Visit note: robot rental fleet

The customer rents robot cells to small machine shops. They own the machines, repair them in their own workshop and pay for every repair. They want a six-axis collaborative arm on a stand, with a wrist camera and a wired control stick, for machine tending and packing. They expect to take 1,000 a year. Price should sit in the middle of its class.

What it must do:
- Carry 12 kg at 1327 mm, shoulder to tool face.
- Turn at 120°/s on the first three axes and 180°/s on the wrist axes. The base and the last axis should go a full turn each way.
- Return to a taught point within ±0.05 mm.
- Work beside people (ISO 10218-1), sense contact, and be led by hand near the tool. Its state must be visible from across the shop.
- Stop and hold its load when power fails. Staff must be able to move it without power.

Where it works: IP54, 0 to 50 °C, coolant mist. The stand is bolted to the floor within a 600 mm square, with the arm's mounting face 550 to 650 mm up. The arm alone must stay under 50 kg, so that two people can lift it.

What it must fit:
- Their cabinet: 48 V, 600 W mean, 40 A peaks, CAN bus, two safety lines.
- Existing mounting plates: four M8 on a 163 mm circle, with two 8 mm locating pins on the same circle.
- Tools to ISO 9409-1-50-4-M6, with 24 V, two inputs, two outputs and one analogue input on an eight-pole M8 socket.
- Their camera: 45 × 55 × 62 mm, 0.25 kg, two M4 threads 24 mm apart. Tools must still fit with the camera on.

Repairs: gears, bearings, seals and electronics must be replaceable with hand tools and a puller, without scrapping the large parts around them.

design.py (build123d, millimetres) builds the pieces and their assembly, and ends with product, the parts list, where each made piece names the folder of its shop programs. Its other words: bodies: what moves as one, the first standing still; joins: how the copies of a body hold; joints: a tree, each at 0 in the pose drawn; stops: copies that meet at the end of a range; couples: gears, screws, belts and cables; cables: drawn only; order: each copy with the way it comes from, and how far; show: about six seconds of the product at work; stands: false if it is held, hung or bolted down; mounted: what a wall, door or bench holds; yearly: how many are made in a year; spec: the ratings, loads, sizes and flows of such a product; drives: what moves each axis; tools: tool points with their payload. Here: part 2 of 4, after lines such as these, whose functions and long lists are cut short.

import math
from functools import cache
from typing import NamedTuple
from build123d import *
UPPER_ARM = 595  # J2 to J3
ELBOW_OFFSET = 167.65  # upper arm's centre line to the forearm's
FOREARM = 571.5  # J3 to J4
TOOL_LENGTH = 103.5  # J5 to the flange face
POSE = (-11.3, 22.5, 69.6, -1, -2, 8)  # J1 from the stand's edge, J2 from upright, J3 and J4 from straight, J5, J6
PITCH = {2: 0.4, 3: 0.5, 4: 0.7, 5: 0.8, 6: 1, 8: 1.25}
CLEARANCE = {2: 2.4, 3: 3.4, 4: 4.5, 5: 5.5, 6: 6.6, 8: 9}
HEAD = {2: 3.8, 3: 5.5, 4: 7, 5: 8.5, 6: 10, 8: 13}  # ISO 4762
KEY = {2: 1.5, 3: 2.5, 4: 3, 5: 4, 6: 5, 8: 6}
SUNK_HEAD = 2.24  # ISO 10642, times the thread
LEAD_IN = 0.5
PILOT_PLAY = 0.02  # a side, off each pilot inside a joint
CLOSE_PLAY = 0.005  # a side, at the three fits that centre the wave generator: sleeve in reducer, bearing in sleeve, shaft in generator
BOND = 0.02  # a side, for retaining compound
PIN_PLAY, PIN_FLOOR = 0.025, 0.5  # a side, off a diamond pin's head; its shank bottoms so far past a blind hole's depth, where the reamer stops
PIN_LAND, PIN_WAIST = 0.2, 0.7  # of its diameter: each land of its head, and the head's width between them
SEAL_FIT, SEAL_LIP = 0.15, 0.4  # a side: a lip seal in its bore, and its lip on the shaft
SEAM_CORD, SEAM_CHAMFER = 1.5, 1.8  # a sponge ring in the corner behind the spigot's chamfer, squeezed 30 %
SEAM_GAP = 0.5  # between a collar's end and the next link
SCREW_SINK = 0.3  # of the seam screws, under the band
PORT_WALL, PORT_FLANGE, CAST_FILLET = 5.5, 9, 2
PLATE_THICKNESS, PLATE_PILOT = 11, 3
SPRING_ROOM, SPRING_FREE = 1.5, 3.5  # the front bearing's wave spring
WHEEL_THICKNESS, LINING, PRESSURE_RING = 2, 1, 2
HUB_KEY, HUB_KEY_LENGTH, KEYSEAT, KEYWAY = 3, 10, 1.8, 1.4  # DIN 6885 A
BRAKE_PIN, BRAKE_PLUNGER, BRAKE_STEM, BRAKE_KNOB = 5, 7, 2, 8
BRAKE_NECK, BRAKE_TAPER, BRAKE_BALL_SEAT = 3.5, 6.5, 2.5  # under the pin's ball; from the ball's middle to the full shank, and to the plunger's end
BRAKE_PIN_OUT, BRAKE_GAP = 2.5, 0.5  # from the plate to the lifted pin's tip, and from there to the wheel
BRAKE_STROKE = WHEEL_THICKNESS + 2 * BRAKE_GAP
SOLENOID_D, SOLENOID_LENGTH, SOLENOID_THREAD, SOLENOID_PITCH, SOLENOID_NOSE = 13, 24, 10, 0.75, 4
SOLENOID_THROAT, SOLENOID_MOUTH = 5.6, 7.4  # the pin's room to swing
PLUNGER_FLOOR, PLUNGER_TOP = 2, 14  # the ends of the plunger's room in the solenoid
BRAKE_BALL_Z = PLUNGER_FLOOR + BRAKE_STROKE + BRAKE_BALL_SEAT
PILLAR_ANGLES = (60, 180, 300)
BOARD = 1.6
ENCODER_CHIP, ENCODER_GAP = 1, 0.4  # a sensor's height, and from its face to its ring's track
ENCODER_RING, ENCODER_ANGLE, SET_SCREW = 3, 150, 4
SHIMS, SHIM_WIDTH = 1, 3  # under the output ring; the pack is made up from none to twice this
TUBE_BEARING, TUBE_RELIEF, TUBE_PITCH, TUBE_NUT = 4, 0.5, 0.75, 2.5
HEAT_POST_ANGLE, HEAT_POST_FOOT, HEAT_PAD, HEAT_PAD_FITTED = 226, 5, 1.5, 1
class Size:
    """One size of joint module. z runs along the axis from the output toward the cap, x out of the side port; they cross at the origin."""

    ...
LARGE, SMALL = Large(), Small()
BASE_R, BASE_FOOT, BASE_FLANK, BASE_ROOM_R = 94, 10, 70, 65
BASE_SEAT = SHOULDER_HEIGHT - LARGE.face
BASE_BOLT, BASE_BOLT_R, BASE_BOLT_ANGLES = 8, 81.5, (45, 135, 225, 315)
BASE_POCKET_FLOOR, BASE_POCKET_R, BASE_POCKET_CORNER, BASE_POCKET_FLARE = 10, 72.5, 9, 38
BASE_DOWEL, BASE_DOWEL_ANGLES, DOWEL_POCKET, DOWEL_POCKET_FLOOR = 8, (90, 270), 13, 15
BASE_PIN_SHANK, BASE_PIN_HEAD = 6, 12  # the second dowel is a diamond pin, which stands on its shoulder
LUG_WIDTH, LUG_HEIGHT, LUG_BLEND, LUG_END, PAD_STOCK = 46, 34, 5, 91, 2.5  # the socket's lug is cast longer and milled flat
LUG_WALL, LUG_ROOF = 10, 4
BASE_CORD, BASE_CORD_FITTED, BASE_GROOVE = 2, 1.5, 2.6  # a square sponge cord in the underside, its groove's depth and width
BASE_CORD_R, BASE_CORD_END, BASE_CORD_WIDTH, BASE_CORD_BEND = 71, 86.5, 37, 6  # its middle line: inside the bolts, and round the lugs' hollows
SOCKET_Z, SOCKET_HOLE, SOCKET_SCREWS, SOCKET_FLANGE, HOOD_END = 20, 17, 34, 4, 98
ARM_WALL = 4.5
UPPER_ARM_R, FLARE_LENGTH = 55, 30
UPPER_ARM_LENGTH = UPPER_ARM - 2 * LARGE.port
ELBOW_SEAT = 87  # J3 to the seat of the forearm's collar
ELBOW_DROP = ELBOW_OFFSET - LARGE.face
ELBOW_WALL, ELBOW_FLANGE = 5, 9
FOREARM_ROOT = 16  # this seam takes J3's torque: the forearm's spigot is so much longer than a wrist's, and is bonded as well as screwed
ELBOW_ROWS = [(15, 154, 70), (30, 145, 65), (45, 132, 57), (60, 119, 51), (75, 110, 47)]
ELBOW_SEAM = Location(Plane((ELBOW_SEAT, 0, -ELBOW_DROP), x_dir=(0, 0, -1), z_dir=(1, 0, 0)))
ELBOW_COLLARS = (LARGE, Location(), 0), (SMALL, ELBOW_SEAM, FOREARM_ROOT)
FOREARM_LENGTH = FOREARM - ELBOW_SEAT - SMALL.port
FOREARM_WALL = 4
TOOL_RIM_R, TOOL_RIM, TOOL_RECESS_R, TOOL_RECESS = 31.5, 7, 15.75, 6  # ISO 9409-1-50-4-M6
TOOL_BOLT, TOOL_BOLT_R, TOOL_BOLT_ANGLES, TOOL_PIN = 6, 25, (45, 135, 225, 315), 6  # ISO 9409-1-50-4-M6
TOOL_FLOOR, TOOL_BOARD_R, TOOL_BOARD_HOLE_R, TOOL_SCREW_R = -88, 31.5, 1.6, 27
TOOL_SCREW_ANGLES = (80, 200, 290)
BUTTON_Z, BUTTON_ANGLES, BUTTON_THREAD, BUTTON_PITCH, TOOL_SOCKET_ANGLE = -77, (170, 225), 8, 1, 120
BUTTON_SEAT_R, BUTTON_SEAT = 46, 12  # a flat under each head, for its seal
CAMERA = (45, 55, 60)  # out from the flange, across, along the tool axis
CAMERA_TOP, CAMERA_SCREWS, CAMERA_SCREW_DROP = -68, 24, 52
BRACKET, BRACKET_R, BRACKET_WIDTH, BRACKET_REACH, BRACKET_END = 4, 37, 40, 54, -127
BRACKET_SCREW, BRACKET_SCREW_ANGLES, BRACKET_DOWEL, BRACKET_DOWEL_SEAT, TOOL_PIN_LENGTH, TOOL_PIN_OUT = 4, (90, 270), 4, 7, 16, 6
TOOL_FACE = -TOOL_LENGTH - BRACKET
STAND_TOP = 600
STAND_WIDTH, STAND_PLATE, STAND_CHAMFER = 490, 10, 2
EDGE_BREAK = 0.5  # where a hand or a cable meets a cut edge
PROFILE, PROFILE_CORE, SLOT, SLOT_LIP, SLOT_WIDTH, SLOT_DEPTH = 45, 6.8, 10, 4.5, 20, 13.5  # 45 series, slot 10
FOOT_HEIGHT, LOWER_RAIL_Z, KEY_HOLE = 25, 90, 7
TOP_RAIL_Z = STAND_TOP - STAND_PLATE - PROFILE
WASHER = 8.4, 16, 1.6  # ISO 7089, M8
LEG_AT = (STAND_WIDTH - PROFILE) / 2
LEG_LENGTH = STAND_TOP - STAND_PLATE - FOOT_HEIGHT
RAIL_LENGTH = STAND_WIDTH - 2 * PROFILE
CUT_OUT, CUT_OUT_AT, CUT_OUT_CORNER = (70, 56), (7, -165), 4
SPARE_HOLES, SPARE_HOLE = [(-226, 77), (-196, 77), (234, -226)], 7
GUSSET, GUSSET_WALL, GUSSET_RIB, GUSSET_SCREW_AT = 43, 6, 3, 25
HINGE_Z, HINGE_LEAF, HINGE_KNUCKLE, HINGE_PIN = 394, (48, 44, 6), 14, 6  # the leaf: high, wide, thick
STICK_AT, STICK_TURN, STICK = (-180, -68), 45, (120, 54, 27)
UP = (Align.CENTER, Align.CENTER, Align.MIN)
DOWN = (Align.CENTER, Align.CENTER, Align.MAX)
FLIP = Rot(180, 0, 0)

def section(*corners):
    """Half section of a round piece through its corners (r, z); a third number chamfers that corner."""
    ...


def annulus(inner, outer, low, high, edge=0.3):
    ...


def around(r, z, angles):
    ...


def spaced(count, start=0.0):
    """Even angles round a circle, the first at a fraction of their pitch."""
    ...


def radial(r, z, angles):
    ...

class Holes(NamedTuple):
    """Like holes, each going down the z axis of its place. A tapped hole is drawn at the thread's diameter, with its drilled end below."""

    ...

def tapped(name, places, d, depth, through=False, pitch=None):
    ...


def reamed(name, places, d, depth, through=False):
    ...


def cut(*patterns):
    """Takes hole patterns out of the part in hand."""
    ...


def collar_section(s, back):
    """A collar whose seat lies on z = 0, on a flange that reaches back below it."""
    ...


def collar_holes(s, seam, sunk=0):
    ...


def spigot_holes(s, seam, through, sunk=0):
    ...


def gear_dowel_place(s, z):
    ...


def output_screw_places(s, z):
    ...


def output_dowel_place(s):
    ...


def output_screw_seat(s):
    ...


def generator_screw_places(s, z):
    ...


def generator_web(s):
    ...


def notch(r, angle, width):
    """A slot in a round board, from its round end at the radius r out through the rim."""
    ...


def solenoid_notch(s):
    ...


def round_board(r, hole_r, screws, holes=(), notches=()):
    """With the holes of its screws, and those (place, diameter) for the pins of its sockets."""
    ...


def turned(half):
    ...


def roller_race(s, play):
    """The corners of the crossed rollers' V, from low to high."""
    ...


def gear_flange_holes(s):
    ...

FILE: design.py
def make_flexspline(s):
    """Without its teeth."""
    wall, front, back = 0.8, s.spline_z + 2, s.brim_z - s.brim
    web = back + wall / 2
    with BuildPart() as hat:
        revolve(section((s.flex_r, front), (s.flex_r + wall, front), (s.flex_r + wall, web), (s.spline_r + 1.2, web), (s.spline_r + 1.2, back), (s.gear_r, back),
                        (s.gear_r, s.brim_z, LEAD_IN), (s.spline_r, s.brim_z), (s.spline_r, web + wall), (s.flex_r, web + wall, 1)), Axis.Z)
        cut(gear_flange_holes(s), Holes("dowel", [gear_dowel_place(s, s.brim_z)], s.dowel, s.brim, through=True))
    return hat.part


def spline_threads(s):
    return tapped("output screws", output_screw_places(s, s.spline_z), s.gear_screw, output_screw_seat(s) + s.output_screw_length - s.spline_z + 1.5, True)


def make_circular_spline(s):
    """The reducer's output, in one with the crossed roller bearing's inner ring."""
    step, back = s.spline_z + s.spline_length, s.brim_z - s.brim - 1
    with BuildPart() as spline:
        revolve(section((s.flex_r + 1, s.spline_z), (s.spline_r, s.spline_z, LEAD_IN), (s.spline_r, step), (s.spline_r + 1, step), *roller_race(s, 0),
                        (s.spline_r + 1, back), (s.flex_r + 3, back), (s.flex_r + 3, step), (s.flex_r + 1, step)), Axis.Z)
        cut(spline_threads(s), Holes("dowel", [output_dowel_place(s) * FLIP], s.dowel, s.dowel_length / 2 + 1.5, flat=True))
    return spline.part


def make_wave_generator(s):
    """The oval cam and its thin bearing as one round body."""
    web, front, back, outer, bore = s.generator_z - generator_web(s), s.spline_z + 2, s.spline_z + s.spline_length, s.flex_r - 0.2, s.shaft_r + CLOSE_PLAY
    with BuildPart() as cam:
        revolve(section((s.shaft_bore_r, web), (s.shaft_r + 2, web), (s.shaft_r + 2, front), (outer, front, LEAD_IN), (outer, back, 1), (bore, back, LEAD_IN),
                        (bore, s.generator_z), (s.shaft_bore_r, s.generator_z)), Axis.Z)
        cut(Holes("screws", generator_screw_places(s, web), CLEARANCE[s.generator_screw], generator_web(s), through=True))
    return cam.part


def make_stator(s):
    with BuildPart() as stack:
        revolve(annulus(s.gap_r, s.stator_r - BOND, s.stack_z, s.stack_z + s.stack), Axis.Z)
    return stack.part


def make_end_winding(s):
    """The potted coil ends at one end of the stack."""
    with BuildPart() as coils:
        with Locations(around(s.gap_r + 0.6, 0, spaced(18))):
            Box(s.stator_r - s.gap_r - 3.4, s.gap_r * 0.29, s.winding, align=(Align.MIN, Align.CENTER, Align.MIN))
        revolve(annulus(s.gap_r + 1.5, s.stator_r - 3.5, 0, s.winding - 1), Axis.Z)
    return coils.part


def make_rotor(s):
    magnet = s.gap_r - 0.6
    with BuildPart() as ring:
        revolve(annulus(s.rotor_bore_r, magnet, s.stack_z, s.rotor_end), Axis.Z)
        with Locations(around(magnet, s.stack_z, spaced(20))):  # gaps between the magnets
            Box(3, 1, s.stack, align=UP, mode=Mode.SUBTRACT)
    return ring.part


def bearing_ring(bore_r, outer_r, width, inner):
    """One ring of a deep groove ball bearing; the row of balls is a bead on the outer ring, in the inner ring's groove."""
    depth = outer_r - bore_r
    split_r, ball = bore_r + 0.32 * depth, 0.25 * depth
    with BuildPart() as ring:
        revolve(annulus(bore_r, split_r, 0, width) if inner else annulus(split_r + 0.1, outer_r, 0, width), Axis.Z)
        with Locations((0, 0, width / 2)):
            Torus(split_r + 0.75 * ball, ball + 0.02 * inner, mode=Mode.SUBTRACT if inner else Mode.ADD)
    return ring.part


def lip_seal(shaft_r, bore_r, width):
    outer, lip = bore_r + SEAL_FIT, shaft_r - SEAL_LIP
    return turned(section((shaft_r + 0.8, 0), (outer, 0, 0.3), (outer, width, 0.3), (outer - 1.5, width), (outer - 1.5, 1.5), (shaft_r + 2, 1.5),
                          (shaft_r + 1.5, width - 1), (lip, width - 1.5), (lip, width - 2)))


def make_tube_seal(s):
    """Keeps the reducer's grease out of the encoders' room. Its lip faces the reducer, and only its case touches the bearing's outer ring.
    The tube's thread passes it under a fitting sleeve."""
    outer, lip, back = s.tube_bearing_r + SEAL_FIT / 2, s.tube_r - SEAL_LIP / 2, s.tube_seal
    return turned(section((outer, 0, 0.3), (outer, back), (outer - 1, back), (outer - 1, back - 0.3), (s.tube_r + 0.6, back - 0.3), (lip, 1), (lip, 0.6),
                          (s.tube_r + 1, 0.4), (s.tube_r + 1.3, back - 1.3), (outer - 1.1, back - 1.3), (outer - 1.1, 0)))


def make_lead_bush(s):
    r, wall = s.lead_hole / 2, s.sleeve_r - s.stator_r
    return turned(section((r - 0.7, -wall), (r + 0.1, -wall, 0.3), (r + 0.1, 0), (r + 1, 0), (r + 1, 0.6), (r - 0.7, 0.6, 0.4)))


def make_wave_spring(s):
    """A flat ring of its fitted height."""
    return turned(annulus(s.bearing_r - 2.6, s.bearing_r - 0.3, 0, SPRING_ROOM, 0.1))


def make_snap_ring(ring, in_bore):
    """As it lies in its groove."""
    outer = ring.groove / 2 + ring.width * (not in_bore)
    with BuildPart() as clip:
        with BuildSketch():
            Circle(outer)
            Circle(outer - ring.width, mode=Mode.SUBTRACT)
            Rectangle(outer, ring.width * (3 if in_bore else 1), align=(Align.MIN, Align.CENTER), mode=Mode.SUBTRACT)
        extrude(amount=ring.thickness)
    return clip.part


def make_hub_key():
    with BuildPart() as key:
        with BuildSketch():
            SlotOverall(HUB_KEY_LENGTH, HUB_KEY)
        extrude(amount=HUB_KEY)
        chamfer(key.edges().filter_by(Plane.XY), 0.2)
    return key.part


def make_clutch_spring(s):
    """Its waves as one ring of the fitted height."""
    return turned(annulus(s.wheel_seat_r + 0.2, s.clutch_r - 0.3, s.clutch_spring_z, s.pressure_ring_z, 0.1))


def make_clutch_lining(s):
    return turned(annulus(s.wheel_seat_r + 0.25, s.clutch_r, 0, LINING, 0.1))


def set_screw_thread(s):
    return tapped("set screw", radial(s.encoder_r, s.set_screw_z, [0]), 3, s.encoder_r - s.shaft_r + 0.2, True)


def make_motor_encoder_ring(s):
    """With its track on top, under the read head. It slides on the shaft's end up to a feeler gauge under the sensor, and its set screw holds it there."""
    bore, low, top = s.shaft_r + CLOSE_PLAY, s.plate_top + 0.5, s.head_z - ENCODER_CHIP - ENCODER_GAP
    with BuildPart() as ring:
        revolve(section((bore, low, 0.3), (s.encoder_r, low), (s.encoder_r, top, 0.3), (bore, top)), Axis.Z)
        cut(set_screw_thread(s))
    return ring.part


def make_encoder_shims(s):
    """Each joint is measured from the tube's shoulder to the sensor, and the pack sets the output ring's gap within 0.05."""
    return turned(annulus(s.tube_pilot_r + PILOT_PLAY, s.tube_pilot_r + SHIM_WIDTH, -SHIMS, 0, 0.05))


def make_output_encoder_ring(s):
    """On the shims, with its track underneath, over the read head. Its nut takes 1 N m, on threadlocker."""
    bore = s.tube_pilot_r + PILOT_PLAY
    return turned(section((bore, 0), (s.encoder_r, 0, 0.1), (s.encoder_r, ENCODER_RING, 0.1), (bore, ENCODER_RING, 0.1)))


def tube_nut_flats(s):
    return 2 * s.tube_pilot_r + 3


def make_tube_nut(s):
    with BuildPart() as nut:
        with BuildSketch():
            RegularPolygon(tube_nut_flats(s) / 2, 6, major_radius=False)
            Circle(s.tube_pilot_r, mode=Mode.SUBTRACT)
        extrude(amount=TUBE_NUT)
    return nut.part


def make_read_head(s):
    """Lies between the two rings, with a sensor on each face over the middle of its ring's track."""
    notches = [solenoid_notch(s), notch(s.heat_post_r, HEAT_POST_ANGLE, s.heat_post + 1)]
    with BuildPart() as head:
        add(round_board(s.pillar_r + 4, s.tube_pilot_r + SHIM_WIDTH + 1, around(s.pillar_r, 0, PILLAR_ANGLES), notches=notches))
        with Locations(around(s.track_r, 0, [330])):  # the motor's sensor
            Box(4, 4, ENCODER_CHIP, align=DOWN)
        with Locations(around(s.track_r, BOARD, [30])):  # the output's sensor
            Box(4, 4, ENCODER_CHIP, align=UP)
        with Locations(around(s.pillar_r + 0.5, BOARD, [ENCODER_ANGLE])):  # the root of its lead
            Box(6, 4, 3, align=UP)
    return head.part


def make_solenoid():
    """Its nose flares inside, so that the pin can swing. The coil takes 48 V for 50 ms, which lifts the pin with 5 N, and is then pulsed down to 1 W."""
    room, stem, can, thread = BRAKE_PLUNGER / 2 + 0.05, BRAKE_STEM / 2 + 0.1, SOLENOID_D / 2, SOLENOID_THREAD / 2
    return turned(section((SOLENOID_MOUTH / 2, -SOLENOID_NOSE), (thread, -SOLENOID_NOSE), (thread, 0), (can, 0), (can, SOLENOID_LENGTH, LEAD_IN),
                          (stem, SOLENOID_LENGTH), (stem, PLUNGER_TOP), (room, PLUNGER_TOP), (room, PLUNGER_FLOOR), (SOLENOID_THROAT / 2, PLUNGER_FLOOR)))


def make_brake_plunger():
    """Drawn lifted. The unit's 0.8 N spring drives plunger and pin, 6 g, in by 0.8 mm or more between two spokes at full speed.
    Without power the cap comes off, and the knob on its stem lifts it by hand."""
    end, knob = BRAKE_BALL_Z - BRAKE_BALL_SEAT, SOLENOID_LENGTH + BRAKE_STROKE + 2.5
    outer, stem = BRAKE_PLUNGER / 2, BRAKE_STEM / 2
    with BuildPart() as plunger:
        revolve(section((0, BRAKE_BALL_Z), (BRAKE_PIN / 2 - 0.4, BRAKE_BALL_Z), (BRAKE_PIN / 2, end), (outer, end), (outer, PLUNGER_TOP), (stem, PLUNGER_TOP), (stem, knob),
                        (BRAKE_KNOB / 2, knob, LEAD_IN), (BRAKE_KNOB / 2, knob + 2, LEAD_IN), (0, knob + 2)), Axis.Z)
        with Locations((0, 0, BRAKE_BALL_Z)):
            Sphere(BRAKE_PIN / 2 + 0.02, mode=Mode.SUBTRACT)
    return plunger.part


def make_brake_pin():
    """Hangs in the plunger by its ball, so that the blow swings the light pin alone into the cushion."""
    tip, r = -PLATE_THICKNESS - BRAKE_PIN_OUT, BRAKE_PIN / 2
    with BuildPart() as bolt:
        revolve(section((0, tip), (r, tip, 0.3), (r, BRAKE_BALL_Z - BRAKE_TAPER), (BRAKE_NECK / 2, BRAKE_BALL_Z), (0, BRAKE_BALL_Z)), Axis.Z)
        with Locations((0, 0, BRAKE_BALL_Z)):
            Sphere(r)
    return bolt.part


def make_heat_pad(s):
    """At its free thickness."""
    with BuildPart() as pad:
        Cylinder(s.heat_post / 2 - 0.3, HEAT_PAD, align=UP)
    return pad.part


def make_pillar(length):
    """Male-female hexagon standoff M3, 5.5 across flats."""
    flats, stud, undercut = 5.5, 6, 1.5 * PITCH[3]
    with BuildPart() as post:
        Cylinder(0.59 * flats, length, align=UP)
        chamfer(post.edges().filter_by(GeomType.CIRCLE), 0.08 * flats)
        with BuildSketch():
            RegularPolygon(flats / 2, 6, major_radius=False, rotation=30)
        extrude(amount=length, mode=Mode.INTERSECT)
        with Locations((0, 0, length)):
            Cylinder(1.5, stud, align=DOWN, mode=Mode.SUBTRACT)
        Cylinder(1.5 - 0.65 * PITCH[3], undercut, align=DOWN)
        with Locations((0, 0, -undercut)):
            Cylinder(1.5, stud - undercut, align=DOWN)
        chamfer(post.edges().group_by(Axis.Z)[0], 0.6 * PITCH[3])
    return post.part


BRAKE_PLUG_X = -13
SIGNAL_PLUG_LENGTH, SIGNAL_PLUG_HEIGHT, SIGNAL_WIRE, SIGNAL_CORE, SIGNAL_BUS = 7, 4.3, 1.6, 1, 2.3  # JST GH
FUSE_PLACE, FUSE_HOLDER, FUSE_PINS, FUSE_PIN = Pos(32, 13), (16, 6.7, 7.4), (9.92, 3.4), 1.78  # MINI blade fuse, SAE J2077
FUSE_BLADE, FUSE_BLADE_PITCH = (2.8, 0.8, 7), 8.1
GROMMET_LIP = 0.8
LAMP_LANE, LAMP_WIRES = -3.2, (-3.1, -2, 2, 3.1)  # where the lamp's wires pass the bus in J6's wire tube


def signal_connector(poles):
    """A latched plug in its lying board socket; the wires enter at x = 0."""
    width, height, out = 3.25 + 1.25 * poles, SIGNAL_PLUG_HEIGHT, 2
    with BuildPart() as pair:
        with Locations((out, 0, 0)):
            Box(SIGNAL_PLUG_LENGTH - out, width, height, align=(Align.MIN, Align.CENTER, Align.MIN))
        with Locations((0, 0, 0.4)):
            Box(out, width - 1.2, height - 0.8, align=(Align.MIN, Align.CENTER, Align.MIN))
        with Locations((out / 3, 0, height - 0.4)):
            Box(1.3 * out, width / 3, height / 5, align=(Align.MIN, Align.CENTER, Align.MIN))
    return pair.part


def bullet_connector(plug):
    """Two corners are cut off as its key."""
    with BuildPart() as pair:
        for start, end, inset in ((0, plug.out, 0.3), (plug.out, plug.length + 1, 0)):
            with BuildSketch(Plane.YZ.offset(start)):
                with Locations((0, plug.height / 2)):
                    Rectangle(plug.width - 2 * inset, plug.height - 2 * inset)
                chamfer(vertices().group_by(Axis.X)[0], plug.height / 4)
            extrude(amount=end - start)
    return pair.part


def make_fuse_holder():
    with BuildPart() as holder:
        Box(*FUSE_HOLDER, align=UP)
        with Locations((0, 0, FUSE_HOLDER[2])), GridLocations(FUSE_BLADE_PITCH, 0, 2, 1):
            Box(FUSE_BLADE[0], FUSE_BLADE[1] - 0.04, FUSE_BLADE[2], align=DOWN, mode=Mode.SUBTRACT)
    return holder.part


def make_fuse():
    with BuildPart() as fuse:
        Box(FUSE_BLADE_PITCH + FUSE_BLADE[0], 3.8, 8.8, align=UP)
        with GridLocations(FUSE_BLADE_PITCH, 0, 2, 1):
            Box(*FUSE_BLADE, align=DOWN)
    return fuse.part


def bend(d):
    return 3.2 * d


def side_riser_x(s):
    return math.sqrt(s.cable_r ** 2 - s.side_plug_y ** 2)


def cores(count, d):
    """Offsets of wires that lie side by side."""
    return [(k - (count - 1) / 2) * (d + 0.1) for k in range(count)]


def drive_connectors(s):
    """Where the plugs lie on a drive board's top; the thermistor's hangs underneath. Plugs of different use differ in their poles."""
    centre, side, inward = Pos(s.board_hole_r + 1.5, 0), side_riser_x(s) - bend(s.wire), Rot(0, 0, 180)
    return {"centre": centre, "centre signal": inward * centre, "side": Pos(side, s.side_plug_y) * inward, "side signal": Pos(side, -s.side_plug_y) * inward,
            "motor": Pos(0, bend(s.motor_lead) - s.cable_r) * Rot(0, 0, 90),
            "thermistor": Pos(cores(4, s.motor_lead)[0] - 0.5, 2 - s.board_r, -BOARD) * Rot(0, 0, 90) * FLIP,
            "encoder": around(s.board_r - 2, 0, [ENCODER_ANGLE])[0] * inward,
            "brake": Pos(BRAKE_PLUG_X, math.sqrt((s.board_r - 1.5) ** 2 - (BRAKE_PLUG_X - 3) ** 2)) * Rot(0, 0, 270)}


def centre_wire(s, k):
    """One of the bus's wires (k: 1 plus, -1 minus, 0 signal) where it leaves the wire tube: its place across, its height over the board, and the way that it turns along x."""
    return k * s.bus_plug.pitch / 2, (s.bus_plug.height if k else SIGNAL_PLUG_HEIGHT) / 2, 1 if k else -1


def make_bus_grommet(s):
    """Split, and drawn as the wires spread it: it grips them in the drive board's hole, so that their twist stops short of the plugs."""
    r, turn = s.board_hole_r, bend(s.wire)
    with BuildPart() as grommet:
        revolve(section((0, GROMMET_LIP), (r + GROMMET_LIP, GROMMET_LIP), (r + GROMMET_LIP, 0), (r + 0.1, 0), (r + 0.1, -BOARD), (r + GROMMET_LIP, -BOARD),
                        (r, -BOARD - GROMMET_LIP), (0, -BOARD - GROMMET_LIP)), Axis.Z)
        for k in (-1, 0, 1):
            y, z, way = centre_wire(s, k)
            with Locations(Pos(way * turn, y, z - turn) * Rot(90, 0, 0)):
                Torus(turn, (s.wire if k else SIGNAL_BUS) / 2 + 0.05, mode=Mode.SUBTRACT)
        if s is SMALL:
            with Locations([(LAMP_LANE, y) for y in LAMP_WIRES]):
                Cylinder(SIGNAL_CORE / 2, 4 * BOARD, mode=Mode.SUBTRACT)
    return grommet.part


# ================================================================ base, arms and tool flange
BASE_SEAM = Pos(0, 0, BASE_SEAT)
SOCKET_PLACE = Pos(LUG_END, 0, SOCKET_Z) * Rot(0, 90, 0)


def base_pocket():
    """Outline of a bolt pocket along +x: round at its back, opening outward."""
    half = 30 * math.tan(math.radians(BASE_POCKET_FLARE))
    with BuildSketch() as pocket:
        Polygon((BASE_POCKET_R, -8), (BASE_POCKET_R + 30, -8 - half), (BASE_POCKET_R + 30, 8 + half), (BASE_POCKET_R, 8), align=None)
        fillet(vertices().group_by(Axis.X)[0], BASE_POCKET_CORNER)
    return pocket.sketch


def dowel_pocket():
    with BuildSketch() as pocket:
        with Locations((BASE_BOLT_R - DOWEL_POCKET / 2, 0)):
            Rectangle(30, DOWEL_POCKET, align=(Align.MIN, Align.CENTER))
        fillet(vertices().group_by(Axis.X)[0], DOWEL_POCKET / 2 - 0.1)
    return pocket.sketch


@cache
def base_body():
    """The base's cast outside: a foot, a hollowed flank, and two lugs that blend into it and run out on the foot's rim."""
    top, lean = BASE_SEAT - LARGE.ring, math.tan(math.radians(2))
    rim, neck, sole = (BASE_R - BASE_FOOT * lean, BASE_FOOT), (LARGE.seam_r, top), BASE_FOOT / 2
    centre = RadiusArc(rim, neck, BASE_FLANK).edge().arc_center
    low, high = [(centre.X - math.sqrt(BASE_FLANK ** 2 - (z - centre.Y) ** 2), z) for z in (sole, top + BASE_FOOT)]
    with BuildPart() as body:
        with BuildSketch(Plane.XZ):  # flank and lugs are blended overlong
            with BuildLine():
                Polyline(high, (0, high[1]), (0, sole), low)
                RadiusArc(low, high, BASE_FLANK)
            make_face()
        revolve(axis=Axis.Z)
        with BuildSketch(Plane.XY.offset(sole)):
            Rectangle(3 * BASE_R, LUG_WIDTH + 2 * (LUG_HEIGHT - sole) * lean)
        extrude(amount=high[1] - sole, taper=2)
        fillet(body.edges(Select.NEW).filter_by(GeomType.BSPLINE), LUG_BLEND)
        Cone(BASE_R, BASE_R - LUG_HEIGHT * lean, LUG_HEIGHT, align=UP, mode=Mode.INTERSECT)
        split(bisect_by=Plane.YZ.offset(LUG_END), keep=Keep.BOTTOM)
        with BuildSketch(Plane.XZ):
            with BuildLine():
                Polyline(neck, (0, top), (0, 0), (BASE_R, 0), rim)
                RadiusArc(rim, neck, BASE_FLANK)
            make_face()
        revolve(axis=Axis.Z)
        with BuildSketch():  # the socket's pad
            RectangleRounded(LUG_END + PAD_STOCK, LUG_WIDTH + 2 * LUG_HEIGHT * lean, 3, align=(Align.MIN, Align.CENTER))
        extrude(amount=LUG_HEIGHT, taper=2)
    return body.part

def base_room(stock=0.0):
    """The base's inside, open below: a cone, and a hollow that reaches into both lugs."""
    flare = (BASE_ROOM_R - LARGE.way_r) / BASE_SEAT
    with BuildPart() as room:
        with BuildSketch(Plane.XY.offset(LUG_HEIGHT - LUG_ROOF)):
            RectangleRounded(2 * (LUG_END - LUG_WALL), LUG_WIDTH - 2 * LUG_WALL, 5)
        extrude(amount=LUG_ROOF - LUG_HEIGHT - stock, taper=-2)
        fillet(room.edges().group_by(Axis.Z)[-1], CAST_FILLET)
        with Locations((0, 0, -stock)):
            Cone(BASE_ROOM_R + stock * flare, LARGE.way_r - stock * flare, BASE_SEAT + 2 * stock, align=UP)
    return room.part


def base_holes():
    return {
        "foot": [Holes("mounting bolts", around(BASE_BOLT_R, BASE_POCKET_FLOOR, BASE_BOLT_ANGLES), CLEARANCE[BASE_BOLT], BASE_POCKET_FLOOR, through=True),
                 reamed("mounting dowels", around(BASE_BOLT_R, DOWEL_POCKET_FLOOR, BASE_DOWEL_ANGLES), BASE_DOWEL, DOWEL_POCKET_FLOOR, True)],
        "pad": [Holes("cable way", [SOCKET_PLACE], SOCKET_HOLE, LUG_WALL + 1, through=True),
                tapped("socket screws", [SOCKET_PLACE * Pos(0, y * SOCKET_SCREWS / 2) for y in (-1, 1)], 3, 7)],
        "collar": collar_holes(LARGE, BASE_SEAM),
    }


def base_cord_outline(grow):
    """The cord's middle line, grown outward."""
    with BuildSketch() as outline:
        Circle(BASE_CORD_R + grow)
        RectangleRounded(2 * (BASE_CORD_END + grow), BASE_CORD_WIDTH + 2 * grow, BASE_CORD_BEND + grow)
        fillet([v for v in vertices() if Vector(v).length < BASE_CORD_R + grow + 1], BASE_CORD_BEND - grow)
    return outline.sketch


def base_cord_body(width, height):
    """The form of the sealing cord, and of its groove."""
    with BuildPart() as body:
        for grow, mode in ((width / 2, Mode.ADD), (-width / 2, Mode.SUBTRACT)):
            extrude(base_cord_outline(grow), height, dir=(0, 0, 1), mode=mode)
    return body.part


def make_base():
    with BuildPart() as base:
        add(base_body())
        add(BASE_SEAM * Solid.revolve(collar_section(LARGE, LARGE.ring).face(), 360, Axis.Z))
        add(base_room(), mode=Mode.SUBTRACT)
        add(base_cord_body(BASE_GROOVE, BASE_CORD_FITTED), mode=Mode.SUBTRACT)
        for angle in BASE_BOLT_ANGLES:
            extrude(Pos(0, 0, BASE_POCKET_FLOOR) * Rot(0, 0, angle) * base_pocket(), BASE_SEAT, mode=Mode.SUBTRACT)
        for angle in BASE_DOWEL_ANGLES:
            extrude(Pos(0, 0, DOWEL_POCKET_FLOOR) * Rot(0, 0, angle) * dowel_pocket(), BASE_SEAT, mode=Mode.SUBTRACT)
        with Locations((LUG_END, 0, 0)):
            Box(10, 2 * LUG_WIDTH, BASE_SEAT, align=(Align.MIN, Align.CENTER, Align.MIN), mode=Mode.SUBTRACT)
        cut(*sum(base_holes().values(), []))
    return base.part


def arm_seams(length):
    """The seams at an arm's two ends; the arm runs along z from 0 to its length."""
    return Location(), Pos(0, 0, length) * FLIP


def arm_holes(s, length, root=0):
    return [holes for seam, sunk in zip(arm_seams(length), (root, 0)) for holes in spigot_holes(s, seam, True, sunk)]


def arm_bore_r(s):
    return s.way_r - 2 * (s is LARGE)


def upper_arm_half():
    """Section of the upper arm: a tube that flares to a spigot at each end."""
    s, middle, inner = LARGE, UPPER_ARM_LENGTH / 2, UPPER_ARM_R - ARM_WALL
    shoulder = s.collar + SEAM_GAP
    neck = shoulder + 3 + FLARE_LENGTH
    with BuildSketch(Plane.XZ) as half:
        with BuildLine():
            Polyline((arm_bore_r(s), shoulder + 2), *spigot_corners(s), (s.seam_r, shoulder + 3))
            Bezier((s.seam_r, shoulder + 3), (s.seam_r, shoulder + 15), (UPPER_ARM_R, neck - 17), (UPPER_ARM_R, neck))
            Polyline((UPPER_ARM_R, neck), (UPPER_ARM_R, middle), (inner, middle), (inner, neck - 4), (arm_bore_r(s), neck - 13), (arm_bore_r(s), shoulder + 2))
        make_face()
        mirror(about=Plane.XZ.offset(-middle))
    return half.sketch


def spigot_corners(s, root=0):
    """Corners (r, z) of an arm's end, from its bore to its shoulder; with a root the spigot is longer, and has room for its bond."""
    r, shoulder = s.spigot_r - (BOND if root else s.seam_play), s.collar + SEAM_GAP
    return [(arm_bore_r(s), -root), (r - SEAM_CHAMFER, -root), (r, SEAM_CHAMFER - root), (r, shoulder), (s.seam_r, shoulder)]


def forearm_half():
    s, shoulder = SMALL, SMALL.collar + SEAM_GAP
    inside = [(s.seam_r - FOREARM_WALL, shoulder + 16), (arm_bore_r(s), shoulder + 1)]
    wrist_end = [(r, FOREARM_LENGTH - z) for r, z in inside + spigot_corners(s)]
    return section(*inside, *spigot_corners(s, FOREARM_ROOT), *wrist_end[::-1])


def make_upper_arm():
    with BuildPart() as arm:
        revolve(upper_arm_half(), Axis.Z)
        cut(*arm_holes(LARGE, UPPER_ARM_LENGTH))
    return arm.part


def make_forearm():
    with BuildPart() as arm:
        revolve(forearm_half(), Axis.Z)
        cut(*arm_holes(SMALL, FOREARM_LENGTH, FOREARM_ROOT))
    return arm.part


@cache
def elbow_body(wall=0.0):
    """The elbow's outside, or with a wall its inside. J3's seat lies on z = 0 and the forearm runs along x."""
    corner = Vector(ELBOW_SEAT - SMALL.ring, 0, -LARGE.ring)
    first, last = corner.X - LARGE.seam_r, ELBOW_DROP - LARGE.ring - SMALL.seam_r
    rows = [(0, first + 2 * LARGE.seam_r, LARGE.seam_r), *ELBOW_ROWS, (90, last + 2 * SMALL.seam_r, SMALL.seam_r)]
    with BuildPart() as body:
        for angle, far, half_width in rows:
            near, turn = first + (last - first) * angle / 90, math.radians(angle)
            out, normal = Vector(-math.cos(turn), 0, -math.sin(turn)), Vector(math.sin(turn), 0, -math.cos(turn))
            with BuildSketch(Plane(corner + out * (near + far) / 2, x_dir=-out, z_dir=normal)):
                Ellipse(max((far - near) / 2, half_width) - wall, half_width - wall)
        loft()
    return body.part


@cache
def elbow_room():
    """The cored inside, narrowed to a flange behind each collar."""
    with BuildPart() as room:
        add(elbow_body(ELBOW_WALL))
        split(bisect_by=Plane.XY.offset(-ELBOW_FLANGE), keep=Keep.BOTTOM)
        split(bisect_by=Plane.YZ.offset(ELBOW_SEAT - FOREARM_ROOT - ELBOW_FLANGE), keep=Keep.BOTTOM)
        fillet(room.faces().filter_by(GeomType.PLANE).edges(), CAST_FILLET)
        for s, seam, sunk in ELBOW_COLLARS:
            with Locations(seam):
                Cylinder(s.way_r, 2 * (s.collar + sunk) + ELBOW_FLANGE)
    return room.part


def make_elbow():
    with BuildPart() as elbow:
        add(elbow_body())
        for s, seam, _ in ELBOW_COLLARS:
            add(seam * Solid.revolve(collar_section(s, s.ring).face(), 360, Axis.Z))
        add(elbow_room(), mode=Mode.SUBTRACT)
        with Locations(ELBOW_SEAM):
            Cylinder(SMALL.spigot_r, FOREARM_ROOT, align=DOWN, mode=Mode.SUBTRACT)
        cut(*[holes for collar in ELBOW_COLLARS for holes in collar_holes(*collar)])
    return elbow.part


def on_bolt_circle(z, angles):
    return [at * FLIP for at in around(TOOL_BOLT_R, z, angles)]


def tool_flange_holes():
    wall, angles = BUTTON_SEAT_R - SMALL.way_r + 0.5, [*BUTTON_ANGLES, TOOL_SOCKET_ANGLE]
    seam_screws, seam_dowel = collar_holes(SMALL, SMALL.output_seam)
    return {
        "face": [tapped("tool bolts", on_bolt_circle(-TOOL_LENGTH, TOOL_BOLT_ANGLES), TOOL_BOLT, 9.5),
                 tapped("bracket screws", on_bolt_circle(-TOOL_LENGTH, BRACKET_SCREW_ANGLES), BRACKET_SCREW, 7.5),
                 reamed("tool pin", on_bolt_circle(-TOOL_LENGTH, [0]), TOOL_PIN, 7), reamed("bracket dowel", on_bolt_circle(-TOOL_LENGTH, [180]), BRACKET_DOWEL, BRACKET_DOWEL_SEAT)],
        "inside": [seam_dowel, tapped("pillars", around(TOOL_SCREW_R, TOOL_FLOOR, TOOL_SCREW_ANGLES), 3, 7)],
        "seats": [Holes("seat", radial(SMALL.seam_r, BUTTON_Z, angles), BUTTON_SEAT, SMALL.seam_r - BUTTON_SEAT_R, flat=True)],
        "rim": [seam_screws, tapped("buttons and tool socket", radial(BUTTON_SEAT_R, BUTTON_Z, angles), BUTTON_THREAD, wall, True, BUTTON_PITCH)],
    }


def make_tool_flange():
    s, seat, shoulder = SMALL, -SMALL.face, TOOL_RIM - TOOL_LENGTH
    with BuildPart() as flange:
        revolve(section((0, TOOL_RECESS - TOOL_LENGTH), (TOOL_RECESS_R, TOOL_RECESS - TOOL_LENGTH), (TOOL_RECESS_R, -TOOL_LENGTH, LEAD_IN), (TOOL_RIM_R, -TOOL_LENGTH, LEAD_IN),
                        (TOOL_RIM_R, shoulder), (s.seam_r, shoulder, 2), (s.seam_r, seat - s.ring), (s.band_seat_r, seat - s.ring), (s.band_seat_r, seat + s.collar, LEAD_IN),
                        (s.spigot_r, seat + s.collar, LEAD_IN), (s.spigot_r, seat), (s.way_r, seat), (s.way_r, TOOL_FLOOR), (0, TOOL_FLOOR)), Axis.Z)
        cut(*sum(tool_flange_holes().values(), []))
    return flange.part


def panel_part(head_d, head, hollow=0.0):
    """A button or socket that screws into the tool flange's wall."""
    with BuildPart() as part:
        Cylinder(head_d / 2, head, align=UP)
        fillet(part.edges().sort_by(Axis.Z)[-1], 0.6)
        Cylinder(BUTTON_THREAD / 2, 9, align=DOWN)
        if hollow:
            with Locations((0, 0, head)):
                Cylinder(hollow / 2, head, align=DOWN, mode=Mode.SUBTRACT)
    return part.part


TOOL_CONNECTORS = {"bus": Pos(bend(SMALL.wire), 0), "signal": Pos(-bend(SMALL.wire), 0) * Rot(0, 0, 180), "socket": Pos(-11, 20) * Rot(0, 0, 270),
                   "buttons": Pos(-24, 0), "lamp": Pos(0, -9) * Rot(0, 0, 270)}
LAMP_CONNECTOR = Pos(0, -8) * Rot(0, 0, 270)

# ================================================================ camera
BRACKET_FACE = BRACKET_REACH + BRACKET  # the camera's back
CAMERA_SCREW_PLACES = [Pos(BRACKET_REACH, y * CAMERA_SCREWS / 2, CAMERA_TOP - CAMERA_SCREW_DROP) * Rot(0, -90, 0) for y in (-1, 1)]
CAMERA_PLUG = (BRACKET_FACE + CAMERA[0] / 2, 0, CAMERA_TOP)
CAMERA_PLUG_LENGTH, CAMERA_BOOT = 18, 26  # the coupling nut, and the soft end moulded on its cable


BRACKET_HOLES = {
    "leg": [Holes("camera screws", CAMERA_SCREW_PLACES, CLEARANCE[4], BRACKET + 0.5, through=True)],
    "face": [reamed("tool pin", on_bolt_circle(TOOL_FACE, [0]), TOOL_PIN, BRACKET, True), reamed("dowel", on_bolt_circle(TOOL_FACE, [180]), BRACKET_DOWEL, BRACKET, True),
             Holes("bracket screws", on_bolt_circle(TOOL_FACE, BRACKET_SCREW_ANGLES), CLEARANCE[BRACKET_SCREW], BRACKET, through=True, sink=SUNK_HEAD * BRACKET_SCREW + 2 * SCREW_SINK)],
}


def make_camera_bracket():
    """A disc under the tool flange, on two pins and two sunk screws of its own, with a leg bent down.
    Its underside repeats ISO 9409-1-50-4-M6 for the tool: a bored 31.5 H7, the pin standing out, and the four threads left free."""
    under = TOOL_FACE
    with BuildPart() as bracket:
        with BuildSketch(Plane.XZ):
            Polygon((0, -TOOL_LENGTH), (0, under), (BRACKET_REACH, under), (BRACKET_REACH, BRACKET_END), (BRACKET_FACE, BRACKET_END), (BRACKET_FACE, -TOOL_LENGTH), align=None)
            fillet(vertices().sort_by_distance((BRACKET_REACH, under))[0], BRACKET)
            fillet(vertices().sort_by_distance((BRACKET_FACE, -TOOL_LENGTH))[0], 2 * BRACKET)
        extrude(amount=BRACKET_WIDTH / 2, both=True)
        with Locations((0, 0, under)):
            Cylinder(BRACKET_R, BRACKET, align=UP)
            Hole(TOOL_RECESS_R, 2 * BRACKET)
            with Locations(around(TOOL_BOLT_R, 0, TOOL_BOLT_ANGLES)):
                Hole(CLEARANCE[TOOL_BOLT] / 2, 2 * BRACKET)
        cut(*sum(BRACKET_HOLES.values(), []))
    return bracket.part


CAMERA_THREADS = tapped("camera screws", [at * Pos(0, 0, -BRACKET) for at in CAMERA_SCREW_PLACES], 4, 8, True)


def make_camera():
    depth, width, height = CAMERA
    with BuildPart() as camera:
        with BuildSketch(Plane.XY.offset(CAMERA_TOP)):
            with Locations(CAMERA_PLUG[:2]):
                RectangleRounded(depth, width, 9)
        extrude(amount=-height)
        fillet(camera.faces().sort_by(Axis.Z)[-1].edges(), 7)
        with BuildSketch(Plane.XY.offset(CAMERA_TOP - height / 2)):  # seam of its two shells
            with Locations(CAMERA_PLUG[:2]):
                RectangleRounded(depth + 2, width + 2, 9)
                RectangleRounded(depth - 1, width - 1, 8.5, mode=Mode.SUBTRACT)
        extrude(amount=-0.6, mode=Mode.SUBTRACT)
        cut(CAMERA_THREADS)
    return camera.part


def make_camera_window():
    with BuildPart() as window:
        with BuildSketch(Plane.XY.offset(CAMERA_TOP - CAMERA[2])):
            with Locations(CAMERA_PLUG[:2]):
                RectangleRounded(CAMERA[0] - 1, CAMERA[1] - 1, 8.5)
        extrude(amount=-2)
        with Locations((*CAMERA_PLUG[:2], CAMERA_TOP - CAMERA[2] - 2)):
            Cylinder(11, 1, align=UP, mode=Mode.SUBTRACT)  # lens
    return window.part


def make_camera_plug():
    return turned(section((0, 0), (6, 0), (6, 5), (7.5, 5), (7.5, 16, 1), (6, 16), (6, CAMERA_PLUG_LENGTH), (0, CAMERA_PLUG_LENGTH)))


# ================================================================ base connector
def make_base_socket():
    """Bulkhead housing of a rectangular connector, with its locking lever; z points away from the base."""
    with BuildPart() as socket:
        with BuildSketch():
            RectangleRounded(26, SOCKET_SCREWS + 8, 3)
            with GridLocations(0, SOCKET_SCREWS, 1, 2):
                Circle(CLEARANCE[3] / 2, mode=Mode.SUBTRACT)
        extrude(amount=SOCKET_FLANGE)
        with BuildSketch():
            RectangleRounded(26, 26, 3)
        extrude(amount=22)
        with BuildSketch(Plane.XY.offset(9)):
            RectangleRounded(31, 27.4, 2)
        extrude(amount=11)
        with BuildSketch(Plane.XY.offset(20)):  # the lever's claws, over the hood
            with GridLocations(29.25, 0, 2, 1):
                Rectangle(1.75, 14)
        extrude(amount=12)
        with Locations((0, 0, 14)):  # its pivot
            Cylinder(3.5, 33, rotation=(0, 90, 0))
        Cylinder(SOCKET_HOLE / 2 - 0.5, 6, align=DOWN)
    return socket.part


def make_base_plug():
    with BuildPart() as hood:
        with BuildSketch(Plane.XY.offset(22)):
            RectangleRounded(27, 30, 4)
        extrude(amount=52, taper=2)
        fillet(hood.faces().sort_by(Axis.Z)[-1].edges(), 2)
        with BuildSketch(Plane.XY.offset(74)):  # cable gland
            RegularPolygon(9.5, 6)
        extrude(amount=12)
        with Locations((0, 0, 86)):
            Cone(8, 6.5, HOOD_END - 86, align=UP)
    return hood.part


# ================================================================ stand and stick
def profile_section(cells):
    """Slotted profile, one or two cells high along y."""
    half, centres = PROFILE / 2, [(0, (k - (cells - 1) / 2) * PROFILE) for k in range(cells)]
    slot = [(half + 1, SLOT / 2), (half - SLOT_LIP, SLOT / 2), (half - SLOT_LIP, SLOT_WIDTH / 2), (half - SLOT_DEPTH + 4, SLOT_WIDTH / 2), (half - SLOT_DEPTH, SLOT_WIDTH / 2 - 4)]
    slots = [Pos(centre) * Rot(0, 0, angle) for centre in centres for angle in (0, 180)] + [Pos(centres[-1]) * Rot(0, 0, 90), Pos(centres[0]) * Rot(0, 0, 270)]
    with BuildSketch() as outline:
        RectangleRounded(PROFILE, cells * PROFILE, 3)
        with Locations(slots):
            Polygon(*slot, *[(x, -y) for x, y in slot[::-1]], align=None, mode=Mode.SUBTRACT)
        with Locations(centres):
            Circle(PROFILE_CORE / 2, mode=Mode.SUBTRACT)
        with GridLocations(PROFILE - 12.5, cells * PROFILE - 12.5, 2, 2):
            Rectangle(6.5, 6.5, mode=Mode.SUBTRACT)
        if cells == 2:
            Polygon((6, -13.5), (19, -7), (19, 7), (6, 13.5), (-6, 13.5), (-19, 7), (-19, -7), (-6, -13.5), align=None, mode=Mode.SUBTRACT)
    return outline.sketch


def core_places(cells, length):
    return [seam * Pos(0, (k - (cells - 1) / 2) * PROFILE) * FLIP for seam in arm_seams(length) for k in range(cells)]


def profile_holes(cells, length, ends=2):
    return tapped("core", core_places(cells, length)[:cells * ends], 8, 24, True)


def profile(cells, length, ends=2, *more):
    with BuildPart() as bar:
        extrude(profile_section(cells), length)
        cut(profile_holes(cells, length, ends), *more)
    return bar.part


KEY_HOLES = Holes("ways for the key to the rail screws", [at for z in (LOWER_RAIL_Z, TOP_RAIL_Z - PROFILE / 2, TOP_RAIL_Z + PROFILE / 2)
                                                          for at in radial(PROFILE / 2 - SLOT_DEPTH, z - FOOT_HEIGHT, (0, 90))], KEY_HOLE, PROFILE - 2 * SLOT_DEPTH + 1, through=True)


def make_leg():
    return profile(1, LEG_LENGTH, 1, KEY_HOLES)


def make_top_rail():
    return profile(2, RAIL_LENGTH)


def make_lower_rail():
    return profile(1, RAIL_LENGTH)


PLATE_SCREWS = around(LEG_AT, STAND_PLATE, spaced(4))


def stand_plate_holes():
    return [tapped("base bolts", around(BASE_BOLT_R, STAND_PLATE, BASE_BOLT_ANGLES), BASE_BOLT, STAND_PLATE, True),
            reamed("base dowel", around(BASE_BOLT_R, STAND_PLATE, BASE_DOWEL_ANGLES[:1]), BASE_DOWEL, STAND_PLATE, True),
            reamed("diamond pin", around(BASE_BOLT_R, STAND_PLATE, BASE_DOWEL_ANGLES[1:]), BASE_PIN_SHANK, STAND_PLATE, True),
            Holes("frame screws", PLATE_SCREWS, CLEARANCE[8], STAND_PLATE, through=True, sink=SUNK_HEAD * 8 + 2 * SCREW_SINK),
            Holes("spare holes", [Pos(x, y, STAND_PLATE) for x, y in SPARE_HOLES], SPARE_HOLE, STAND_PLATE, through=True)]


def stand_plate_outline():
    with BuildSketch() as outline:
        RectangleRounded(STAND_WIDTH, STAND_WIDTH, 3)
        with Locations(CUT_OUT_AT):
            RectangleRounded(*CUT_OUT, CUT_OUT_CORNER, mode=Mode.SUBTRACT)
    return outline.sketch


def make_stand_plate():
    with BuildPart() as plate:
        extrude(stand_plate_outline(), STAND_PLATE)
        chamfer(plate.faces().sort_by(Axis.Z)[-1].outer_wire().edges(), STAND_CHAMFER)
        under, *_, top = plate.faces().sort_by(Axis.Z)
        chamfer(under.edges() + top.inner_wires()[0].edges(), EDGE_BREAK)
        cut(*stand_plate_holes())
    return plate.part


def make_slot_nut():
    with BuildPart() as nut:
        with BuildSketch(Plane.YZ):
            Polygon((7.5, 0), (4.85, 0), (4.85, 1.8), (-4.85, 1.8), (-4.85, 0), (-7.5, 0), (-7.5, -5), (-5, -7.5), (5, -7.5), (7.5, -5), align=None)
        extrude(amount=11, both=True)
        Hole(4)
    return nut.part


GUSSET_SCREWS = [Pos(GUSSET_SCREW_AT, 0, GUSSET_WALL), Pos(GUSSET_WALL, 0, GUSSET_SCREW_AT) * Rot(0, 90, 0)]


def make_gusset():
    """Die-cast corner bracket between a top rail, on z = 0, and its leg, on x = 0."""
    with BuildPart() as gusset:
        with BuildSketch(Plane.XZ):
            Polygon((0, 0), (GUSSET, 0), (GUSSET, GUSSET_WALL), (GUSSET_WALL, GUSSET), (0, GUSSET), align=None)
        extrude(amount=GUSSET / 2, both=True)
        with Locations((GUSSET_WALL, 0, GUSSET_WALL)):
            Box(GUSSET, GUSSET - 2 * GUSSET_RIB, GUSSET, align=(Align.MIN, Align.CENTER, Align.MIN), mode=Mode.SUBTRACT)
        cut(Holes("screws", GUSSET_SCREWS, CLEARANCE[8], GUSSET_WALL, through=True))
    return gusset.part


HINGE_SCREW = Pos(0, 0, HINGE_LEAF[2])


def make_hinge():
    height, width, thickness = HINGE_LEAF
    with BuildPart() as hinge:
        with BuildSketch():
            RectangleRounded(height, width, 3)
        extrude(amount=thickness)
        with Locations(Pos(0, -width / 2 - HINGE_PIN / 2 - 1, HINGE_KNUCKLE / 2) * Rot(0, 90, 0)):
            Cylinder(HINGE_KNUCKLE / 2, height / 2, align=DOWN)
            Cylinder(HINGE_PIN / 2, height / 2, align=UP)
        cut(Holes("screw", [HINGE_SCREW], CLEARANCE[8], thickness, through=True, sink=SUNK_HEAD * 8 + 2 * SCREW_SINK))
    return hinge.part


def make_foot():
    """Machine foot with a hole for a floor anchor; the stand would tip without its anchors."""
    with BuildPart() as foot:
        with BuildSketch():
            with Locations((-20, 0)):
                SlotCenterToCenter(40, 50)
            with Locations((-48, 0)):
                Circle(5.5, mode=Mode.SUBTRACT)
        extrude(amount=6)
        Cone(22, 12, FOOT_HEIGHT, align=UP)
        Cylinder(4, FOOT_HEIGHT + 20, align=UP)
    return foot.part


STOP_X, KEY_X, KEY_Y, KEY_PITCH, STICK_LAMP_X = 38, -16, 24, 19, -50
STICK_LEAD_Z, STICK_BOOT = 14, 6


def make_stick():
    length, width, height = STICK
    with BuildPart() as case:
        with BuildSketch():
            Rectangle(length, width)
            fillet(vertices().group_by(Axis.X)[-1], 22)
            fillet(vertices().group_by(Axis.X)[0], 9)
        extrude(amount=height)
        fillet(case.faces().sort_by(Axis.Z)[-1].edges(), 4)
        with Locations((STICK_LAMP_X + 15, 5 - width / 2, height)):  # the slot of its buzzer
            Box(7, 1.5, 2, mode=Mode.SUBTRACT)
        with Locations(Pos(length / 2, 0, STICK_LEAD_Z) * Rot(0, 90, 0)):  # its lead's boot
            Cone(4.5, 3.2, STICK_BOOT, align=UP)
    return case.part


def stick_key(length, width, height):
    with BuildPart() as key:
        with BuildSketch():
            RectangleRounded(length, width, 0.4 * length)
        extrude(amount=height)
    return key.part


def make_stop_button():
    with BuildPart() as button:
        Cylinder(9, 4, align=UP)
        with Locations((0, 0, 4)):
            Cylinder(13.5, 16, align=UP)
        fillet(button.edges().sort_by(Axis.Z)[-1], 4)
    return button.part


def cable_tie(r, bundle_r, width):
    """Closed round a link of radius r and the cables that lie on it at +x; with r = 0, round the cables alone."""
    with BuildPart() as tie:
        with BuildSketch():
            for grow, mode in ((1.2, Mode.ADD), (0, Mode.SUBTRACT)):
                big, small, centre = r + grow, bundle_r + grow, r + bundle_r
                with Locations((centre, 0)):
                    Circle(small, mode=mode)
                if r:
                    turn = math.acos((big - small) / centre)
                    Circle(big, mode=mode)
                    Polygon(*[(x + radius * math.cos(turn), way * radius * math.sin(turn)) for x, radius, way in ((0, big, -1), (centre, small, -1), (centre, small, 1), (0, big, 1))],
                            align=None, mode=mode)
        extrude(amount=width / 2, both=True)
        with Locations((-r - 0.3, 0, 0)):  # its head
            Box(4, 5, width + 2, align=(Align.MAX, Align.CENTER, Align.CENTER))
    return tie.part


# ================================================================ fasteners
@cache
def screw(d, length, head="cap"):
    tip, r = (d / 2, -length, 0.12 * d), d / 2
    crown, top, key = {
        "cap": ([(r, 0), (HEAD.get(d, 0) / 2, 0), (HEAD.get(d, 0) / 2, d, 0.1 * d)], d, KEY.get(d)),
        "sunk": ([(r, r - SUNK_HEAD * r), (SUNK_HEAD * r, 0)], 0, 0.63 * d),
        "button": ([(r, 0), (0.88 * d, 0), (0.88 * d, 0.1 * d), (0.7 * d, 0.35 * d), (0.4 * d, 0.55 * d)], 0.55 * d, 0.63 * d),
        "set": ([(r, 0)], 0, d / 2),
        "pan": ([(r, 0), (0.94 * d, 0), (0.94 * d, 0.8 * d, 0.3 * d)], 0.8 * d, 0.6 * d),
    }[head]
    with BuildPart() as fastener:
        revolve(section((0, -length), tip, *crown, (0, top)), Axis.Z)
        with BuildSketch(Plane.XY.offset(top)):
            RegularPolygon(key / 2, 6, major_radius=False)
        extrude(amount=-0.45 * d, mode=Mode.SUBTRACT)
    return fastener.part


@cache
def washer():
    bore, outside, thickness = WASHER
    with BuildPart() as ring:
        Cylinder(outside / 2, thickness, align=UP)
        Hole(bore / 2)
    return ring.part


@cache
def dowel(d, length):
    return turned(section((0, 0), (d / 2, 0, 0.1 * d), (d / 2, length, 0.1 * d), (0, length)))


def make_diamond_pin(d, head, shank_d, shank):
    """Clocks a piece that a pilot or a round pin places. Its lands lie across the radius, along which its head has 0.1 of room each way.
    Its shank, below z = 0, is turned to that angle in its hole and bonded with oil-proof retaining compound."""
    seat, r, land, waist = shank_d / 2 - BOND, d / 2 - PIN_PLAY, PIN_LAND * d / 2, PIN_WAIST * d / 2
    corner = math.sqrt(r ** 2 - land ** 2)
    half = [(0, d), (land, corner), (waist, 0), (land, -corner)]
    with BuildPart() as locator:
        revolve(section((0, 0), (r, 0), (r, head, 0.15 * d), (0, head)), Axis.Z)
        with BuildSketch():
            Polygon(*half, *[(-x, -y) for x, y in half], align=None)
        extrude(amount=head, both=True, mode=Mode.INTERSECT)
        revolve(section((0, -shank), (seat, -shank, 0.1 * shank_d), (seat, 0), (0, 0)), Axis.Z)
    return locator.part


# ================================================================ the chain of joints
class Joint(NamedTuple):
    name: str
    size: Size
    case: Location  # the housing and all that is fixed in it
    output: Location
    case_body: str
    output_body: str

    @property
    def rotor_body(self):
        return f"{self.name} rotor"

    @property
    def wheel_body(self):
        return f"{self.name} brake wheel"


def driven_from_output(name, s, seam, angle, before, after):
    """A joint whose output stands in the collar before it, so that its housing turns."""
    output = seam * s.output_seam.inverse()
    return Joint(name, s, output * Rot(0, 0, angle), output, after, before)


def driven_from_case(name, s, case, angle, before, after):
    return Joint(name, s, case, case * Rot(0, 0, angle), before, after)


def on_output(joint):
    """The housing whose port takes this joint's output."""
    return joint.output * joint.size.output_seam * joint.size.port_seam.inverse()


BASE = Pos(0, 0, STAND_TOP)
J1 = driven_from_output("J1", LARGE, BASE * BASE_SEAM, 90 + POSE[0], "base", "shoulder")
J2 = driven_from_output("J2", LARGE, J1.case * LARGE.port_seam, -POSE[1], "shoulder", "upper arm")
UPPER_ARM_AT = J2.case * LARGE.port_seam
J3 = driven_from_case("J3", LARGE, J2.case * Pos(UPPER_ARM, 0, 0) * Rot(0, 0, 180), 180 - POSE[2], "upper arm", "forearm")
ELBOW_AT = J3.output * LARGE.output_seam
FOREARM_AT = ELBOW_AT * ELBOW_SEAM
J4 = driven_from_case("J4", SMALL, J3.output * Pos(FOREARM, 0, -ELBOW_OFFSET) * Rot(0, 180, 0), POSE[3], "forearm", "wrist 1")
J5 = driven_from_case("J5", SMALL, on_output(J4), 270 + POSE[4], "wrist 1", "wrist 2")
J6 = driven_from_case("J6", SMALL, on_output(J5), 270 + POSE[5], "wrist 2", "tool")
JOINTS = [J1, J2, J3, J4, J5, J6]

# Each seam: size, place, the body of its collar, and how far its seat is sunk
SEAMS = [(LARGE, BASE * BASE_SEAM, "base"), (LARGE, J1.case * LARGE.port_seam, "shoulder"), (LARGE, UPPER_ARM_AT, "upper arm"),
         (LARGE, J3.case * LARGE.port_seam, "upper arm"), (LARGE, ELBOW_AT, "forearm"), (SMALL, FOREARM_AT, "forearm", FOREARM_ROOT),
         (SMALL, J4.case * SMALL.port_seam, "forearm"), (SMALL, J5.case * SMALL.port_seam, "wrist 1"), (SMALL, J6.case * SMALL.port_seam, "wrist 2"),
         (SMALL, J6.output * SMALL.output_seam, "tool")]


# ================================================================ where the copies go
class Copy(NamedTuple):
    name: str
    body: str
    at: Location


COPIES, SHAPES, PIECES = {}, {}, {}  # by piece: its copies, the function that builds it, its entry in the product


def piece(name, build, entry, places):
    """Enters a piece with its copies, given as (body, place), and returns these."""
    SHAPES[name], PIECES[name] = build, entry
    known = COPIES.setdefault(name, [])
    new = [Copy(f"{name}-{len(known) + k + 1}", body, at) for k, (body, at) in enumerate(places)]
    known += new
    return new


def placed(name):
    shape = SHAPES[name]()
    return [copy.at * shape for copy in COPIES[name]]


def made(folder, material, finish, **more):
    return {"folder": folder, "material": material, "finish": finish, **more}


def bought(name, material, finish, grams, **more):
    return {"bought": name, "material": material, "finish": finish, "grams": grams, **more}


def xyz(at, point=(0, 0, 0)):
    return [round(v, 3) for v in (at * Pos(point)).position]


def towards(at, way=(0, 0, 1)):
    return [round(v, 5) for v in ((at * Pos(way)).position - at.position).normalized()]


def threads(holes):
    return [{"male": False, "d": holes.d, "pitch": holes.pitch, "from": xyz(at), "to": xyz(at, (0, 0, -holes.depth))} for at in holes.places]


def stud(d, pitch, start, end):
    return {"male": True, "d": d, "pitch": pitch, "from": [0, 0, start], "to": [0, 0, end]}


def fastener(d, length, head="cap"):
    """The function and the entry of a standard screw: cap screws are 12.9, the others 10.9. All that go into metal have a threadlocking patch."""
    standard = {"cap": "ISO4762", "sunk": "ISO10642", "button": "ISO7380", "set": "ISO4026"}[head]
    return (lambda: screw(d, length, head)), {"bought": f"{standard} M{d}x{length}", "finish": "blackened steel" if head in ("cap", "set") else "zinc steel"}


def pin(d, length):
    return (lambda: dowel(d, length)), {"bought": f"ISO2338 {d}x{length}"}


def diamond_pin(d, head, shank_d, shank):
    name = f"diamond locating pin, head {d - 2 * PIN_PLAY:g} x {head:g}, shank {shank_d - 2 * BOND:g} x {shank:g}, hardened steel"
    return (lambda: make_diamond_pin(d, head, shank_d, shank)), bought(name, "hardened steel", "bright steel", round(0.006 * (shank_d ** 2 * shank + d ** 2 * head / 2), 2))


def blind_pin(d, head, seat):
    return diamond_pin(d, head, d, seat + PIN_FLOOR)


def pillar(length):
    entry = bought(f"male-female hexagon standoff M3 x {length} + 6, 5.5 across flats, brass", "brass", "brass", round(0.2225 * length, 2),
                   threads=[stud(3, 0.5, -0.75, -6), *threads(tapped("", [Pos(0, 0, length)], 3, 6))])
    return f"Pillar {length}", lambda: make_pillar(length), entry


RED, GREY, CAP_GREY, BAND_GREY = "#9b1230 paint", "#c6c9c8 paint", "#d0d3d2 plastic", "#d8dad9 rubber"
FOAM = "foam"  # closed-cell EPDM
CASTING, BAR = "aluminium A356", "aluminium 6061-T6"  # the castings leave the foundry in the T6 temper
HERE = [Location()]


def signal_plug(poles):
    name = {2: "Two", 3: "Three", 4: "Four", 5: "Five", 6: "Six", 8: "Eight"}[poles]
    return f"{name}-pole connector", lambda: signal_connector(poles), bought(f"JST GH keyed plug in board socket, {poles} poles", "PA6", "#e8e2d0 plastic", 0.5)


def bullet_plug(name, plug):
    return name, lambda: bullet_connector(plug), bought(f"keyed plug in board socket {plug.name}, {plug.poles} poles", "PA6", "#e3b81f plastic", round(plug.length * plug.width * plug.height / 450, 1))
